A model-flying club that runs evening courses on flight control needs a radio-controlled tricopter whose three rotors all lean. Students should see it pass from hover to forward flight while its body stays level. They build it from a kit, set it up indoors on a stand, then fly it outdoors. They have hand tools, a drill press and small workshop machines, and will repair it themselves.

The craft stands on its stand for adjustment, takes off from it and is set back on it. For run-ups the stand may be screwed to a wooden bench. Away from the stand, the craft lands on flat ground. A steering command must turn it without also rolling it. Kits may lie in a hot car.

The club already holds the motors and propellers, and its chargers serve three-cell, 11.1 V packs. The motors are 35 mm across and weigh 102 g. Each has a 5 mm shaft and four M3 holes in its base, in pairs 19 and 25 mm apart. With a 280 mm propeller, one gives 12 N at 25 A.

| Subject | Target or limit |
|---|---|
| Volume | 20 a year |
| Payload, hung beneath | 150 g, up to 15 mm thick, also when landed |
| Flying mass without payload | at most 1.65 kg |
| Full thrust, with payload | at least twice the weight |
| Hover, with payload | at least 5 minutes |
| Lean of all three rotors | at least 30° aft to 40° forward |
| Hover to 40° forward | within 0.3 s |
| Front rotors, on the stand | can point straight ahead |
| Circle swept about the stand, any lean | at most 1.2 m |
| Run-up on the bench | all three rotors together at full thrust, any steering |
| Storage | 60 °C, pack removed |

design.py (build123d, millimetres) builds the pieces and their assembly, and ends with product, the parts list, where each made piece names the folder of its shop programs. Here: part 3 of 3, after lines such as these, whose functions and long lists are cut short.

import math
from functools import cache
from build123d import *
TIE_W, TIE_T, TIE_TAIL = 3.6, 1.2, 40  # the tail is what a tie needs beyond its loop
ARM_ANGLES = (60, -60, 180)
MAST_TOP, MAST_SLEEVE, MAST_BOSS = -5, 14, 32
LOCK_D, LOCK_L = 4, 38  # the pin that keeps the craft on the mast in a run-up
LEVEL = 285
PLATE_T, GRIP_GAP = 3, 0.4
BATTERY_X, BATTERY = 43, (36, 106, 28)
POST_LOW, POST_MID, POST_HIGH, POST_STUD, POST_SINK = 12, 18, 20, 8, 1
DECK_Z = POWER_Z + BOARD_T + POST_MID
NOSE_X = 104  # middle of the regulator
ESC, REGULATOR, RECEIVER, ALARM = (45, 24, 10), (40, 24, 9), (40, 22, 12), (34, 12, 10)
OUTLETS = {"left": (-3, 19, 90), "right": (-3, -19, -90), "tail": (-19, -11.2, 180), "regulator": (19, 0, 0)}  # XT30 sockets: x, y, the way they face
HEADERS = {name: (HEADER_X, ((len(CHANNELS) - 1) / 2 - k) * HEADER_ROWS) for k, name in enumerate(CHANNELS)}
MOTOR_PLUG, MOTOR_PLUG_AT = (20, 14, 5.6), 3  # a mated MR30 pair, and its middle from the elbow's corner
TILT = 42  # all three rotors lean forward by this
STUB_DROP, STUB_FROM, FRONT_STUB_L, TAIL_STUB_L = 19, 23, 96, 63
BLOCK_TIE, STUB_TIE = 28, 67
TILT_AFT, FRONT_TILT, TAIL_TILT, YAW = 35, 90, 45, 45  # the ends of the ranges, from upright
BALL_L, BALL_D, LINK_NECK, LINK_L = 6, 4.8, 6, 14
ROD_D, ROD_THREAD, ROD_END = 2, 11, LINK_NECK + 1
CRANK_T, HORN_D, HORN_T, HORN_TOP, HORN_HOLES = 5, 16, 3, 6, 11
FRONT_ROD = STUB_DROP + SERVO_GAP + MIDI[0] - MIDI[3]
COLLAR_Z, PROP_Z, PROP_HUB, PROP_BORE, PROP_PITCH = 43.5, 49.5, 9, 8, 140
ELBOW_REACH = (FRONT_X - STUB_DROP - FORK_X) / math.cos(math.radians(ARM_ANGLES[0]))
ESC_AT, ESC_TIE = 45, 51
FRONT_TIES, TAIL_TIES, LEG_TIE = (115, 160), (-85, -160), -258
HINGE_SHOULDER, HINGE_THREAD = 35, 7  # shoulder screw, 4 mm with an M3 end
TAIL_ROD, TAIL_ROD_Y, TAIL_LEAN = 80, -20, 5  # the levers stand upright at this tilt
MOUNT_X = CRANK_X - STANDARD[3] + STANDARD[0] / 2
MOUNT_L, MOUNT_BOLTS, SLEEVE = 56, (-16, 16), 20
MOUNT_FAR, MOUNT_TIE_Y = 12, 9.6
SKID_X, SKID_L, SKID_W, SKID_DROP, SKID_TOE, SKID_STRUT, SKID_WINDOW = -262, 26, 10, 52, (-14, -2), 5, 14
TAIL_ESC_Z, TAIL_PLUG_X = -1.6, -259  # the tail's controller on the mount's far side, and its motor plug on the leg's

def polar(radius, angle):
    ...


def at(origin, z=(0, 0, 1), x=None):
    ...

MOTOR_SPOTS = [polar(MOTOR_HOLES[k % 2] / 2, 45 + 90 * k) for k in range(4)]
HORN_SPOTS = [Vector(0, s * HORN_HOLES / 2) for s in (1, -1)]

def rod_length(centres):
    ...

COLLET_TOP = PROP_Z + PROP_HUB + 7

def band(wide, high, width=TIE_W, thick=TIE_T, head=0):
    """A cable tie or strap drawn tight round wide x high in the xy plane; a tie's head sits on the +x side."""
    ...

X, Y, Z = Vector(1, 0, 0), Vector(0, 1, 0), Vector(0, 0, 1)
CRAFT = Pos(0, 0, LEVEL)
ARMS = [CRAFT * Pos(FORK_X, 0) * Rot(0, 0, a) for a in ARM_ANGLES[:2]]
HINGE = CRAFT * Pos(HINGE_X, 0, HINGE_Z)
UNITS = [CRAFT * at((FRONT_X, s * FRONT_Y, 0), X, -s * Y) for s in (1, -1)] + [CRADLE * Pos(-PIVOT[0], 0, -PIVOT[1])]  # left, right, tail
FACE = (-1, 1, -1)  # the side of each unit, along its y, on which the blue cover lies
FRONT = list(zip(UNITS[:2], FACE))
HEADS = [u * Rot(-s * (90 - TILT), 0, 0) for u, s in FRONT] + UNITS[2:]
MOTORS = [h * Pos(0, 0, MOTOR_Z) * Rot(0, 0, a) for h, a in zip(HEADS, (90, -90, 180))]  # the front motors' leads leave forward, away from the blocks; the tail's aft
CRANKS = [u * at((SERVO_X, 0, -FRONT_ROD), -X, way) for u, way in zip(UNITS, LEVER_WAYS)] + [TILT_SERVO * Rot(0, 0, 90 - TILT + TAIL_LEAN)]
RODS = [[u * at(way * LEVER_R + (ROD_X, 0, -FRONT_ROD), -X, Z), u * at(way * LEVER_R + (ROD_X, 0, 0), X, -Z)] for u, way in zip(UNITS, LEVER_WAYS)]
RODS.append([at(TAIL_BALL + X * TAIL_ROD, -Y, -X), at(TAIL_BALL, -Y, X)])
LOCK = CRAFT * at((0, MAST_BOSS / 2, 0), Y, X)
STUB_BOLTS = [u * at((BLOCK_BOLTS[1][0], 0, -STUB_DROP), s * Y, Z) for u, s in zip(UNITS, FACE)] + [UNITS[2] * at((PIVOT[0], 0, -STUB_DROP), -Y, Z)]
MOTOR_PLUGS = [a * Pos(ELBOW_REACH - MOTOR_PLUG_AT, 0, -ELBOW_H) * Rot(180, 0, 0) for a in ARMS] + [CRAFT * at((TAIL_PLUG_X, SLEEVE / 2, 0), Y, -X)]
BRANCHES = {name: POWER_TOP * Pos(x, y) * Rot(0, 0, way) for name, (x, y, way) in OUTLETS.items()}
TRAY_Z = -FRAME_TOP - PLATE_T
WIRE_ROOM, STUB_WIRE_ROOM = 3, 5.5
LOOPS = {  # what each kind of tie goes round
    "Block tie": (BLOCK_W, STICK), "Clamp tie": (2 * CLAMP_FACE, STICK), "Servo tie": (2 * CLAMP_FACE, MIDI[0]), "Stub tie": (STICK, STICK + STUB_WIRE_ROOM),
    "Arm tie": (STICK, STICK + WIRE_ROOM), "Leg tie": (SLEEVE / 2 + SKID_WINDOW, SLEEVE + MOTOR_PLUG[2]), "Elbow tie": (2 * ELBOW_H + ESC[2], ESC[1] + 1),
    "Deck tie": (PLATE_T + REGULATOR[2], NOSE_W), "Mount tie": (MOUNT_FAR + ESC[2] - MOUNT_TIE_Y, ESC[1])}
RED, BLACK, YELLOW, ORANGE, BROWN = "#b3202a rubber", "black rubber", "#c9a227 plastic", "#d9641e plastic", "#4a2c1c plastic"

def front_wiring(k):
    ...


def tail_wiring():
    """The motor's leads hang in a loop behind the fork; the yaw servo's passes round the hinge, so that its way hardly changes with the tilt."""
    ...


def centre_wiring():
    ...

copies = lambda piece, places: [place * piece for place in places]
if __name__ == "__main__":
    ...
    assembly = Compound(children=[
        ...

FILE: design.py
        *copies(band(*LOOPS["Stub tie"]), [u * at((STUB_TIE, -s * STUB_WIRE_ROOM / 2, -STUB_DROP), X, Z) for u, s in FRONT]),  # Stub tie
        *copies(band(*LOOPS["Arm tie"]), [a * at((r, -s * WIRE_ROOM / 2, 0), X, -Z) for a, s in zip(ARMS, (1, -1)) for r in FRONT_TIES] + [CRAFT * at((x, WIRE_ROOM / 2, 0), X, -Z) for x in TAIL_TIES]),  # Arm tie
        CRAFT * at((LEG_TIE, MOTOR_PLUG[2] / 2, (SLEEVE / 2 - SKID_WINDOW) / 2), X, -Z) * band(*LOOPS["Leg tie"], head=7),  # Leg tie-1
        *copies(band(*LOOPS["Elbow tie"]), [a * at((ELBOW_REACH - ESC_TIE, 0, -ESC[2] / 2), X, -Z) for a in ARMS]),  # Elbow tie
        CRAFT * at((NOSE_X, 0, DECK_Z + (PLATE_T + REGULATOR[2]) / 2), X, Z) * band(*LOOPS["Deck tie"]),  # Deck tie-1
        CRAFT * at((MOUNT_X, (MOUNT_TIE_Y + MOUNT_FAR + ESC[2]) / 2, TAIL_ESC_Z), X, Y) * band(*LOOPS["Mount tie"]),  # Mount tie-1
    ])

    def named(piece, *numbers):
        return [f"{piece}-{n}" for n in numbers]

    def of(k, **pieces):
        return [f"{piece.replace('_', ' ')}-{k * count + j + 1}" for piece, count in pieces.items() for j in range(count)]

    def made(folder, material, finish):
        return {"folder": folder, "material": material, "finish": finish}

    def bought(name, finish, grams, material=None, **more):
        return {"bought": name, "finish": finish, "grams": grams, **({"material": material} if material else {}), **more}

    def thread(male, d, start, end):
        return {"male": male, "d": d, "pitch": {2: 0.4, 3: 0.5, 8: 1.25}[d], "from": list(start), "to": list(end)}

    def put(copies, way, travel):
        return {"put": [copies] if isinstance(copies, str) else copies, "from": [round(v, 5) for v in way], "travel": travel}

    def tied(*copies):
        return {"put": list(copies), "in_place": "tied"}

    def group(name, first, *steps):
        return {"group": name, "steps": [{"put": [first] if isinstance(first, str) else first}, *steps]}

    def axis(place, way=Z):
        return (place * Pos(way)).position - place.position

    def hinge(name, on, moves, place, way, span=None, **more):
        return {"name": name, "type": "hinge", "on": on, "moves": moves, "at": list(place.position), "axis": list(way), **({"range": span} if span else {}), **more}

    BLUE, DARK, WOOD, BRIGHT, ANODISED = "#2f6fc0 plastic", "black plastic", "spruce", "aluminium", "#c9701c paint"
    MOTOR = "brushless outrunner motor D3536/9, 910 rpm/V, 11.1 V 25 A"
    ADAPTER = "collet propeller adapter, 5 mm shaft, M8"
    HANDS = (("Prop", ""), ("Left-hand", ", left-hand thread"))
    SERVO = "midi metal-gear servo 6 V, 180 deg travel, 0.54 N m, 83 rpm, lugs clipped"
    BIG_SERVO = "standard-size high-torque metal-gear servo 6 V 2.5 A, 180 deg travel, 2.0 N m, 62 rpm"
    LINK, FLANGED = "M2 ball link", "flanged ball bearing F684ZZ, 4 x 9 x 4"
    SIDES = ("left", "right", "tail")
    horn_threads = [thread(False, 2, p + Z * HORN_TOP, p + Z * (HORN_TOP - HORN_T)) for p in HORN_SPOTS]
    post_threads = lambda length: [thread(True, 3, (0, 0, 0), (0, 0, -POST_STUD)), thread(False, 3, (0, 0, length), (0, 0, length - POST_STUD))]
    rod_threads = lambda centres: [thread(True, 2, (0, 0, z), (0, 0, z + way * ROD_THREAD)) for z, way in ((0, 1), (rod_length(centres), -1))]
    tie = lambda loop: bought(f"cable tie 3.6 x {50 * math.ceil((2 * sum(loop) + TIE_TAIL) / 50)}", DARK, 0.5, "PA6", flexible=True)
    printed = {BLUE: ("Stand hub", "Stand foot", "Mast head", "Upper frame", "Elbow A", "Elbow B", "Hinge cap", "Seat plate", "Leg shoe", "Clamp cover", "Servo lever", "Tail cradle"),
               DARK: ("Lower plate", "Battery tray", "Hinge block", "Seat spacer", "Tilt lever", "Servo clamp", "Yaw coupler", "Tail fork", "Servo mount", "Tail leg", "Deck", "Canopy mount")}
    pieces = {
        **{name: made(name.lower().replace(" ", "_"), "ABS", finish) for finish, names in printed.items() for name in names},
        "Stand leg": made("stand_leg", "spruce", WOOD), "Mast": made("mast", "aluminium 6061-T6", BRIGHT),  # a run-up twists the mast by more than hard maple bears
        "Front arm": made("front_arm", "spruce", "black paint"), "Tail arm": made("tail_arm", "spruce", "black paint"),
        "Front stub": made("front_stub", "spruce", WOOD), "Tail stub": made("tail_stub", "spruce", WOOD), "Leg rod": made("leg_rod", "aluminium 6061-T6", BRIGHT),
        "Tilt shaft": made("tilt_shaft", "stainless steel 420", "stainless steel"),
        "Shaft spacer": made("shaft_spacer", "brass C360", "brass"), "Distance sleeve": made("distance_sleeve", "brass C360", "brass"),
        "Cross plate": made("cross_plate", "aluminium 5052-H32", BRIGHT),
        "Front pushrod": {**made("front_pushrod", "stainless steel 304", "stainless steel"), "threads": rod_threads(FRONT_ROD)},
        "Tail pushrod": {**made("tail_pushrod", "stainless steel 304", "stainless steel"), "threads": rod_threads(TAIL_ROD)},
        "Canopy": made("canopy", "PA12", "white plastic"),
        "Power board": made("power_board", "FR4", "green plastic"), "Flight board": made("flight_board", "FR4", "green plastic"),
        "Motor base": bought(MOTOR, ANODISED, 13, "aluminium", threads=[thread(False, 3, p, p + Z * 4) for p in MOTOR_SPOTS]),
        "Motor stator": bought(MOTOR, "dark grey paint", 27, "steel"), "Motor winding": bought(MOTOR, "copper", 17, "copper"), "Motor bearing": bought(MOTOR, "steel", 1.5, "steel"),
        "Motor ring": bought(MOTOR, "chrome", 27, "steel"), "Motor cap": bought(MOTOR, ANODISED, 7, "aluminium"), "Motor shaft": bought(MOTOR, "steel", 8, "steel"),
        **{f"{kind} collet": bought(ADAPTER + hand, BRIGHT, 3, "aluminium", threads=[thread(True, 8, Z * COLLET_TOP, Z * (PROP_Z + 4))]) for kind, hand in HANDS},
        **{f"{kind} spinner": bought("spinner nut M8" + hand, BRIGHT, 3, "aluminium", threads=[thread(False, 8, (0, 0, 0), Z * 8)]) for kind, hand in HANDS},
        "Prop collar": bought(ADAPTER, BRIGHT, 2, "aluminium"),
        "Propeller": bought("propeller 11 x 5.5, anticlockwise", "dark grey plastic", 14, "PA6-GF30"), "Pusher propeller": bought("propeller 11 x 5.5, clockwise", "dark grey plastic", 14, "PA6-GF30"),
        "Servo case": bought(SERVO, DARK, 29, "PA6"), "Servo output": bought(SERVO, BRIGHT, 3, "aluminium", threads=horn_threads),
        "Tail servo case": bought(BIG_SERVO, DARK, 57, "PA6"), "Tail servo output": bought(BIG_SERVO, BRIGHT, 3, "aluminium", threads=horn_threads),
        # Horn and ball screws are bought with a dry nylon locking patch, which does no harm to the ABS levers and which no join lists
        "Link ball": bought(LINK, "steel", 0.4, "steel"), "Link eye": bought(LINK, "#9aa3b0 plastic", 0.3, "PA6", threads=[thread(False, 2, X * LINK_L, X * LINK_NECK)]),
        "Battery": bought("lithium-polymer battery pack 3S 11.1 V 3300 mAh 30C with balance lead", "#55585c plastic", 270),
        "Foam pad": bought("self-adhesive foam pad 36 x 100 x 2", "black rubber", 1, "foam"),
        "Battery strap": bought("hook-and-loop battery strap 20 x 200", "black fabric", 4, "fabric", flexible=True),
        "Speed controller": bought("brushless speed controller 30 A, 11.1 V, with low-voltage cut-off", "#b3202a plastic", 26),
        "Regulator": bought("switching regulator 11.1 V to 6 V 8 A", DARK, 18), "Receiver": bought("radio receiver, 9 channels, PPM, 6 V, with failsafe", DARK, 14),
        "Alarm": bought("cell-voltage alarm for 3S packs", DARK, 7),
        "Battery socket": bought("XT90PW right-angle board connector 90 A", "#e0b020 plastic", 8, "PA6"), "Battery plug": bought("XT90 lead plug 90 A", "#e0b020 plastic", 7, "PA6"),
        "Branch socket": bought("XT30PW right-angle board connector 30 A", "#e0b020 plastic", 1.5, "PA6"), "Branch plug": bought("XT30 lead plug 30 A", "#e0b020 plastic", 1, "PA6"),
        "Lead header": bought("pin header 1 x 3, 2.54 mm", DARK, 0.2, "PBT-GF30"), "Lead plug": bought("servo plug 1 x 3, 2.54 mm", DARK, 0.4, "PA6"),
        "Supply header": bought("VH header, 2 pins, 10 A", "white plastic", 0.5, "PA6"), "Supply plug": bought("VH plug, 2 pins, 10 A", "white plastic", 0.6, "PA6"),
        "Motor socket": bought("MR30 socket, 3 pins, 30 A", "#e0b020 plastic", 1.2, "PA6"), "Motor plug": bought("MR30 plug, 3 pins, 30 A", "#e0b020 plastic", 1.2, "PA6"),
        "Short standoff": bought(f"nylon standoff M3 x {POST_LOW}, male-female", DARK, 0.3, "PA6", threads=post_threads(POST_LOW)),
        "Long standoff": bought(f"nylon standoff M3 x {POST_MID}, male-female", DARK, 0.6, "PA6", threads=post_threads(POST_MID)),
        "Damper standoff": bought("anti-vibration standoff M3 x 20, male-female", DARK, 1.2, "PA6", threads=post_threads(POST_HIGH)),
        **{name: bought("spring pin ISO 8752 1.5 x 12", "blackened steel", 0.1, "spring steel") for name in ("Seat pin", "Lever pin")},  # 1.7 across when free
        "Hinge screw": bought(f"shoulder screw 4 x {HINGE_SHOULDER}, M3", "steel", 4.6, "steel", threads=[thread(True, 3, Z * -HINGE_SHOULDER, Z * -(HINGE_SHOULDER + HINGE_THREAD))]),
        "Lock pin": bought(f"ball detent pin {LOCK_D} x {MAST_BOSS} grip, with pull ring", "steel", 5.3, "steel"), "Lead clip": bought("nylon P-clip 6 mm", DARK, 0.3, "PA6"),
        "Fork bearing outer": bought(FLANGED, "steel", 0.8, "steel"), "Fork bearing inner": bought(FLANGED, "steel", 0.3, "steel"),
        "Grommet": bought("canopy grommet 3 x 6 x 9", BLACK, 0.2, "rubber"),
        **{name: tie(loop) for name, loop in LOOPS.items()},
        **{name: {"bought": size} for size, names in {
            "BEARING 684": ("Bearing outer", "Bearing inner"), "ISO10511 M3": ("Frame nut", "Block nut", "Stub nut", "Seat nut", "Fork nut", "Hinge nut", "Sleeve nut"), "ISO4032 M2": ("Rod nut",),
            "ISO10642 M3x30": ("Frame bolt",), "ISO10642 M3x25": ("Tail bolt", "Sleeve bolt"), "ISO10642 M3x6": ("Motor screw",), "ISO7089 M3": ("Block washer",),
            "ISO7045 M3x25": ("Seat screw",), "ISO7045 M3x30": ("Clip screw",), "ISO7045 M3x8": ("Board screw",), "ISO7045 M2x8": ("Horn screw",), "ISO4762 M2x10": ("Ball screw",),
            "INSERT M2x5": ("Lever insert",), "INSERT M3x4": ("Frame insert",),
            "TAPPING 2.9x9.5": ("Servo screw", "Mount screw"), "TAPPING 2.9x13": ("Canopy screw",)}.items() for name in names},
        **{name: {"bought": size, "finish": "blackened steel"} for name, size in (("Elbow bolt", "ISO4762 M3x22"), ("Elbow nut", "ISO10511 M3"), ("Block bolt", "ISO4762 M3x35"), ("Stub bolt", "ISO4762 M3x30"), ("Fork bolt", "ISO4762 M3x25"))}}

    # What moves as one
    motor_fixed = lambda k: of(k, Motor_base=1, Motor_stator=1, Motor_winding=1, Motor_bearing=2)
    bell = lambda k: of(k, Motor_ring=1, Motor_cap=1, Motor_shaft=1)
    propeller = ("Pusher propeller-1", "Propeller-1", "Propeller-2")
    collets, spinners = ([f"Left-hand {piece}-1", *named("Prop " + piece, 1, 2)] for piece in ("collet", "spinner"))

    ball = lambda n: [f"{piece}-{n}" for piece in ("Lever insert", "Link ball", "Ball screw")]
    seat_screws = lambda k: of(k, Seat_screw=3, Clip_screw=1) if k < 2 else named("Seat screw", 7, 8, 9, 10)
    head = lambda k: motor_fixed(k) + seat_screws(k) + of(k, Tilt_shaft=1, Seat_spacer=1, Seat_pin=1, Seat_plate=2, Cross_plate=1, Seat_nut=4, Motor_screw=4, Lever_pin=1, Bearing_inner=2, Shaft_spacer=2, Distance_sleeve=1)
    outputs, cases = ("Servo output-1", "Servo output-2", "Tail servo output-1"), ("Servo case-1", "Servo case-2", "Tail servo case-1")
    pushrods = ("Front pushrod-1", "Front pushrod-2", "Tail pushrod-1")
    stubs = ("Front stub-1", "Front stub-2", "Tail stub-1")
    bodies = {"stand": ["Stand hub-1", "Mast-1", "Mast head-1", *named("Stand leg", 1, 2, 3), *named("Stand foot", 1, 2, 3)], "lock pin": ["Lock pin-1"]}
    for k, side in enumerate(SIDES):
        bodies[side + " head"] = head(k) + (of(k, Tilt_lever=1, Leg_rod=2, Leg_shoe=1, Lead_clip=1) + ball(2 * k + 2) if k < 2 else ["Yaw coupler-1", "Servo output-3", *named("Horn screw", 7, 8)])
        bodies[side + " rotor"] = bell(k) + of(k, Prop_collar=1) + [collets[k], spinners[k], propeller[k]]
        bodies[side + " crank"] = [outputs[k]] + of(k, Servo_lever=1, Horn_screw=2) + ball(2 * k + 1)
        bodies[side + " rod"] = [pushrods[k]] + of(k, Link_eye=2, Rod_nut=2)
    bodies["tail cradle"] = ["Tail cradle-1", "Tail stub-1", "Hinge screw-1", "Hinge nut-1", *named("Fork bearing inner", 1, 2), *named("Shaft spacer", 7, 8), "Stub bolt-4", "Stub nut-4", *ball(6)] + of(
        2, Hinge_block=1, Hinge_cap=1, Block_bolt=1, Block_washer=1, Block_nut=1, Stub_bolt=1, Stub_nut=1, Bearing_outer=2, Servo_clamp=1, Clamp_cover=1, Servo_case=1, Block_tie=1, Clamp_tie=1, Servo_tie=1)
    frame_counts = {
        "Upper frame": 1, "Lower plate": 1, "Battery tray": 1, "Front arm": 2, "Tail arm": 1, "Frame bolt": 4, "Tail bolt": 2, "Frame nut": 6, "Foam pad": 1, "Battery": 1, "Battery strap": 1, "Elbow A": 2, "Elbow B": 2,
        "Elbow bolt": 6, "Elbow nut": 6, "Front stub": 2, "Hinge block": 2, "Hinge cap": 2, "Block bolt": 2, "Block washer": 2, "Block nut": 2, "Stub bolt": 2, "Stub nut": 2, "Bearing outer": 4, "Servo clamp": 2, "Clamp cover": 2,
        "Servo case": 2, "Tail servo case": 1, "Tail fork": 1, "Servo mount": 1, "Servo screw": 4, "Tail leg": 1, "Fork bolt": 2, "Fork nut": 2, "Sleeve bolt": 3, "Sleeve nut": 3, "Frame insert": 4, "Short standoff": 4, "Power board": 1,
        "Long standoff": 4, "Deck": 1, "Damper standoff": 4, "Flight board": 1, "Board screw": 4, "Lead header": len(HEADERS), "Lead plug": len(HEADERS), "Battery socket": 1, "Battery plug": 1,
        "Supply header": 1, "Supply plug": 1, "Branch socket": len(OUTLETS), "Branch plug": len(OUTLETS), "Motor socket": 3, "Motor plug": 3, "Leg tie": 1, "Mount tie": 1,
        "Receiver": 1, "Alarm": 1, "Regulator": 1, "Speed controller": 3, "Canopy mount": 1, "Mount screw": 2, "Canopy": 1, "Grommet": 4, "Canopy screw": 4,
        "Block tie": 2, "Clamp tie": 2, "Servo tie": 2, "Stub tie": 2, "Arm tie": 6, "Elbow tie": 2, "Deck tie": 1}
    every = lambda piece: named(piece, *range(1, frame_counts[piece] + 1))
    bodies["frame"] = [copy for piece in frame_counts for copy in every(piece)] + named("Fork bearing outer", 1, 2)

    insert_hosts = ("Servo lever-1", "Tilt lever-1", "Servo lever-2", "Tilt lever-2", "Servo lever-3", "Tail cradle-1")
    bearing_hosts = [name for k in range(3) for name in of(k, Hinge_block=1, Hinge_cap=1)]
    tied_arms = ("Front arm-1", "Front arm-1", "Front arm-2", "Front arm-2", "Tail arm-1", "Tail arm-1")
    joins = [["Mast-1", "Stand hub-1", "glue"], ["Mast head-1", "Mast-1", "glue"],
             ["Receiver-1", "Deck-1", "glue"], ["Foam pad-1", "Battery tray-1", "glue"],  # adhesive tape
             *([f"Motor socket-{k + 1}", host, "glue"] for k, host in enumerate(("Elbow B-1", "Elbow A-2", "Tail leg-1"))),  # adhesive tape
             ["Alarm-1", "Battery-1", "glue"],  # hook-and-loop tape
             *(["Deck tie-1", held, "tie"] for held in ("Regulator-1", "Deck-1")), ["Leg tie-1", "Tail leg-1", "tie"],
             *(["Mount tie-1", held, "tie"] for held in ("Servo mount-1", "Speed controller-3")),
             ["Battery strap-1", "Battery-1", "tie"], ["Battery strap-1", "Battery tray-1", "tie"],
             *([socket_, "Power board-1", "solder"] for socket_ in ["Battery socket-1", *every("Branch socket")]), *([header, "Flight board-1", "solder"] for header in [*every("Lead header"), "Supply header-1"]),
             *([*pair, "press"] for plug, socket_ in (("Battery plug", "Battery socket"), ("Branch plug", "Branch socket"), ("Supply plug", "Supply header"), ("Lead plug", "Lead header"), ("Motor plug", "Motor socket"))
               for pair in zip(every(plug), every(socket_))),  # plugs, held by their sprung contacts and pulled by hand
             *([copy, "Upper frame-1", "press"] for copy in every("Frame insert")),  # knurled and set with heat
             *([f"Lever insert-{n + 1}", host, "press"] for n, host in enumerate(insert_hosts)),  # knurled and set with heat
             *([f"Bearing outer-{n + 1}", host, "press"] for n, host in enumerate(bearing_hosts)),
             *([f"Fork bearing outer-{n}", "Tail fork-1", "press"] for n in (1, 2)),
             *([f"Arm tie-{n + 1}", host, "tie"] for n, host in enumerate(tied_arms))]
    for k, n in enumerate((1, 2, 3)):
        joins += [[f"Stand leg-{n}", "Stand hub-1", "glue"], [f"Stand leg-{n}", f"Stand foot-{n}", "glue"],
                  [collets[k], f"Motor shaft-{n}", "press"],  # the spinner draws the slit collet shut
                  [f"Seat pin-{n}", f"Tilt shaft-{n}", "press"], [f"Lever pin-{n}", f"Tilt shaft-{n}", "press"], [f"Block tie-{n}", f"Hinge block-{n}", "tie"],
                  *([f"Clamp tie-{n}", host, "tie"] for host in (f"Servo clamp-{n}", f"Clamp cover-{n}", stubs[k])),
                  *([f"Servo tie-{n}", host, "tie"] for host in (f"Servo clamp-{n}", f"Clamp cover-{n}", f"Servo case-{n}"))]
    for k, n in enumerate((1, 2)):
        joins += [[f"Stub tie-{n}", stubs[k], "tie"], [f"Elbow tie-{n}", f"Speed controller-{n}", "tie"], [f"Elbow tie-{n}", ("Elbow A-1", "Elbow B-2")[k], "tie"],
                  *([rod, host, "glue"] for rod in of(k, Leg_rod=2) for host in (f"Seat spacer-{n}", f"Leg shoe-{n}"))]

    FRONT_RANGE, TAIL_RANGE, YAW_RANGE = [-TILT_AFT - TILT, FRONT_TILT - TILT], [-TILT_AFT - TILT, TAIL_TILT - TILT], [-YAW, YAW]  # set in the controller
    joints = [{"name": "lift", "type": "slide", "on": "stand", "moves": "frame", "at": [0, 0, LEVEL], "axis": [0, 0, 1], "range": [0, 150], "comes_out": True, "holds_by": "load"},
              {"name": "lock", "type": "slide", "on": "stand", "moves": "lock pin", "at": list(LOCK.position), "axis": [0, 1, 0], "range": [0, LOCK_L + 12], "loose": True},
              hinge("left tilt", "frame", "left head", UNITS[0], Y, FRONT_RANGE), hinge("right tilt", "frame", "right head", UNITS[1], Y, FRONT_RANGE),
              hinge("tail tilt", "frame", "tail cradle", HINGE, Y, TAIL_RANGE), hinge("tail yaw", "tail cradle", "tail head", UNITS[2], axis(UNITS[2], X), YAW_RANGE)]
    for k, side in enumerate(SIDES):
        joints += [hinge(side + " rotor", side + " head", side + " rotor", MOTORS[k], axis(MOTORS[k])),
                   hinge(side + " servo", "frame", side + " crank", CRANKS[k], Y), hinge(side + " link", side + " crank", side + " rod", RODS[k][0], Y)]
    loops = [{"between": [side + " rod", body], "at": list(rod[1].position), "axis": [0, 1, 0]} for side, body, rod in zip(SIDES, ("left head", "right head", "tail cradle"), RODS)]
    drives = [*({"joint": side + " rotor", "by": [f"Motor stator-{k + 1}", f"Motor ring-{k + 1}"], "rated": 0.19, "peak": 0.26, "speed": 48000} for k, side in enumerate(SIDES)),
              *({"joint": joint, "by": [f"Servo case-{n}", f"Servo output-{n}"], "rated": 0.27, "peak": 0.54, "speed": 500} for n, joint in ((1, "left tilt"), (2, "right tilt"), (3, "tail yaw"))),
              {"joint": "tail tilt", "by": [cases[2], outputs[2]], "rated": 1.0, "peak": 2.0, "speed": 375}]

    # Order of assembly
    def stub_bolt_steps(n):
        way = axis(STUB_BOLTS[n - 1])
        return [put(f"Stub nut-{n}", -way, 10), put(f"Stub bolt-{n}", way, 35)]

    def crank_group(k):
        way = axis(CRANKS[k])
        return group(SIDES[k] + " servo", [cases[k], outputs[k]], put(f"Servo lever-{k + 1}", way, 10), put(of(k, Horn_screw=2), way, 10), put(f"Lever insert-{2 * k + 1}", way, 8))

    def rod_group(k):
        steps = []
        for j in (0, 1):
            n, way = 2 * k + j + 1, -axis(RODS[k][j], X)
            steps += [put(f"Rod nut-{n}", way, 12), put([f"Link eye-{n}", f"Link ball-{n}"], way, 12)]
        return group(SIDES[k] + " pushrod", pushrods[k], *steps)

    def unit_steps(k):
        n, side, inward, near, up = k + 1, SIDES[k], axis(UNITS[k], X), axis(UNITS[k], Y) * FACE[k], axis(HEADS[k])
        bearing = lambda j: [f"Bearing outer-{2 * k + j}", f"Bearing inner-{2 * k + j}"]
        aside = [group(side + " cap", f"Hinge cap-{n}", put(bearing(2), -inward, 20)),
                 group(side + " seat", f"Seat spacer-{n}", put(f"Tilt shaft-{n}", inward, 40), put(f"Seat pin-{n}", up, 15), put(f"Shaft spacer-{2 * k + 1}", inward, 40)),
                 group(side + " motor", motor_fixed(k) + bell(k), put(f"Cross plate-{n}", -up, 8), put(of(k, Motor_screw=4), -up, 10))]
        steps = [put(f"Hinge block-{n}", -inward, 25), put(bearing(1), -inward, 10), put(f"Distance sleeve-{n}", inward, 20), put(f"@{side} cap", inward, 100),
                 put(f"Block bolt-{n}", -near, 40), put(f"Block washer-{n}", near, 10), put(f"Block nut-{n}", near, 10), *stub_bolt_steps(n), tied(f"Block tie-{n}"),
                 put(f"@{side} seat", -inward, 40), put(f"Shaft spacer-{2 * k + 2}", inward, 12)]
        if k < 2:
            aside += [crank_group(k), rod_group(k)]
            steps += [put(f"Tilt lever-{n}", inward, 8), put(f"Lever pin-{n}", -FACE[k] * axis(HEADS[k], Y), 16), put(f"Lever insert-{2 * k + 2}", inward, 8), put(f"Servo clamp-{n}", -near, 25), put(f"@{side} servo", near, 25)]
        else:
            aside += [group("yaw servo", ["Servo case-3", "Servo output-3"], put("Yaw coupler-1", -inward, 10), put(named("Horn screw", 7, 8), -inward, 14))]
            steps += [put("Tail cradle-1", inward, 40), *stub_bolt_steps(4), put("Lever insert-6", near, 8), put("@yaw servo", inward, 25), put("Lever pin-3", near, 24), put("Servo clamp-3", -near, 25)]
        steps += [put(f"Clamp cover-{n}", near, 10), tied(f"Clamp tie-{n}"), tied(f"Servo tie-{n}")]
        if k < 2:
            steps += [put(f"@{side} pushrod", near, 15), put(f"Ball screw-{2 * k + 1}", -inward, 12), put(f"Ball screw-{2 * k + 2}", inward, 12), tied(f"Stub tie-{n}")]
        steps += [put(f"Seat plate-{2 * k + 1}", up, 10), put(f"Seat plate-{2 * k + 2}", -up, 10), put(f"@{side} motor", up, 10)]
        steps += [put(f"Lead clip-{n}", up, 10)] if k < 2 else []
        steps += [put(seat_screws(k), up, 32), put(of(k, Seat_nut=4), -up, 10)]
        if k < 2:
            steps += [put(of(k, Leg_rod=2), -up, 20), put(f"Leg shoe-{n}", -up, 10)]
        return [*aside, group(side + " unit", stubs[k], *steps)]

    craft_steps = [put(every("Frame insert"), Z, 8), put(["Front arm-1", "Front arm-2", "Tail arm-1"], -Z, 15), put("Lower plate-1", -Z, 10), put("Battery tray-1", -Z, 10),
                   put(every("Frame bolt") + every("Tail bolt"), -Z, 32), put(every("Frame nut"), Z, 12),
                   put(["Elbow B-1", "Elbow A-2"], -Z, 12), put("@left unit", Y, 40), put("@right unit", -Y, 40), put(["Elbow A-1", "Elbow B-2"], Z, 12), put(every("Elbow nut"), Z, 8), put(every("Elbow bolt"), -Z, 25),
                   put("Servo mount-1", -X, 135), put("Tail leg-1", -X, 70), put("@fork", -X, 30), put(every("Fork bolt"), -Y, 36), put(every("Fork nut"), Y, 14),
                   put(named("Sleeve nut", 1, 2), -Z, 8), put("Sleeve nut-3", -Y, 16), put(every("Sleeve bolt"), Z, 30),
                   put("@tail servo", Z, 30), put(every("Servo screw"), -Y, 14),
                   put("@tail unit", Z, 30), put("@hinge screw", -Y, 45), put("Shaft spacer-7", Y, 12), put("Hinge nut-1", Y, 10),
                   put("@tail pushrod", -Y, 10), put(named("Ball screw", 5, 6), -Y, 12),
                   put(every("Short standoff"), Z, 8), put("@power board", Z, 10), put(every("Long standoff"), Z, 10), put("@deck", Z, 10), put(every("Damper standoff"), Z, 10),
                   put("@flight board", Z, 10), put(every("Board screw"), Z, 10), put([*every("Lead plug"), "Supply plug-1"], Z, 12),
                   put(named("Speed controller", 1, 2), -Z, 10), put("Speed controller-3", Y, 22), *(step for k, m in enumerate(MOTOR_PLUGS) for step in (put(f"Motor socket-{k + 1}", axis(m), 8), put(f"Motor plug-{k + 1}", axis(m, X), 8))),
                   tied(*every("Elbow tie"), "Mount tie-1"), tied(*every("Arm tie"), "Leg tie-1"), *(put(plug, axis(place, X), 8) for plug, place in zip(every("Branch plug"), BRANCHES.values())),
                   put("Foam pad-1", -Z, 10), put("Battery-1", -Z, 10), tied("Battery strap-1"), put("Alarm-1", X, 10), put("Battery plug-1", -X, 12),
                   put("@canopy", X, 180), put(named("Canopy screw", 1, 2), Y, 16), put(named("Canopy screw", 3, 4), -Y, 16)]
    for k in range(3):
        up = axis(MOTORS[k])
        craft_steps += [put(collets[k], up, 20), put(of(k, Prop_collar=1), up, 25), put(propeller[k], up, 22), put(spinners[k], up, 12)]
    order = [{"put": ["Stand hub-1"]}, *(put(f"Stand leg-{k + 1}", polar(1, a), 45) for k, a in enumerate(ARM_ANGLES)),
             *(put(f"Stand foot-{k + 1}", polar(1, a), 30) for k, a in enumerate(ARM_ANGLES)), put("Mast-1", Z, 55), put("Mast head-1", Z, 20),
             *unit_steps(0), *unit_steps(1), *unit_steps(2), crank_group(2), rod_group(2),
             group("fork", "Tail fork-1", *(put(of(k, Fork_bearing_outer=1, Fork_bearing_inner=1), way, 10) for k, way in enumerate((Y, -Y)))),
             group("hinge screw", "Hinge screw-1", put("Shaft spacer-8", Y, 45)),
             group("power board", "Power board-1", put(["Battery socket-1", *every("Branch socket")], Z, 8)), group("flight board", "Flight board-1", put([*every("Lead header"), "Supply header-1"], Z, 8)),
             group("deck", "Deck-1", put("Canopy mount-1", Z, 8), put(every("Mount screw"), -Z, 12), put(["Receiver-1", "Regulator-1"], Z, 10), tied("Deck tie-1")),
             group("canopy", "Canopy-1", put(named("Grommet", 1, 2), Y, 6), put(named("Grommet", 3, 4), -Y, 6)),
             group("craft", "Upper frame-1", *craft_steps), put("@craft", Z, 60), put("Lock pin-1", Y, LOCK_L + 12)]

    def moment(turns, lift, tilt, yaw, seconds):
        lean = {"left tilt": tilt - TILT, "right tilt": tilt - TILT, "tail tilt": min(tilt, TAIL_TILT) - TILT, "tail yaw": yaw}
        return {"move": {"lift": lift, **lean, "left rotor": -360 * turns, "right rotor": 360 * turns, "tail rotor": 360 * turns}, "seconds": seconds, "steady": True}

    product = {
        "name": "Tilting-rotor tricopter on its test stand",
        "yearly": 20,
        "pieces": pieces, "bodies": bodies, "joins": joins, "joints": joints, "loops": loops, "drives": drives, "order": order,
        "stops": [{"joint": "lift", "at": 0, "between": ["Upper frame-1", "Mast head-1"]}],
        "balances": True,
        "tools": [{"on": "Battery tray-1", "at": [BATTERY_X, 0, LEVEL + TRAY_Z], "payload_kg": 0.15}],
        # 11.1 V, 23 A in hover and 79 A in a burst: battery > 90 A XT90 plug (the main disconnect) > power board > a 40 A fuse and a 30 A XT30 plug for each of the three
        #   30 A speed controllers > MR30 plug > three phase leads to each motor (25 A)
        # 6 V, 8 A: power board > 7 A fuse > XT30 plug > regulator (4 A in) > VH plug > flight board > a three-core lead to each of the four servos (7 A with all stalled) and to the receiver
        # 5 V and 3.3 V, 0.1 A: on the flight board behind a blocking diode, for processor, inertial sensor and lamps; a signal lead runs to each speed controller
        # The pack has no protection chip: the controllers cut off at low voltage, and the alarm watches each cell through the balance lead
        # Each servo reads its own potentiometer; disarming or loss of signal stops the motors
        "cables": front_wiring(0) + front_wiring(1) + tail_wiring() + centre_wiring(),
        "show": [{"light": True, "seconds": 0.2}, moment(1, 0, FRONT_TILT, 0, 0.6), moment(3, 0, 0, 0, 0.9), {"move": {"lock": LOCK_L + 12}, "seconds": 0.3},
                 moment(6, 100, 0, 0, 0.9), moment(8, 100, 0, 35, 0.5), moment(11, 100, 0, -35, 0.7), moment(15, 120, TILT, 0, 1), moment(18, 60, 0, 0, 0.8), moment(20, 0, 0, 0, 0.6),
                 {"move": {"lock": 0}, "seconds": 0.2}],
        "spec": {"grams": 1690, "volts": 11.1, "watts": 870,  # mass estimated: 1,450 flying and 240 for the stand; the prints are drawn without their infill's voids
                 "loads": [{"on": f"Motor base-{k + 1}", "newtons": 12, "way": list(axis(m)), "at": list(m.position)} for k, m in enumerate(MOTORS)]}}
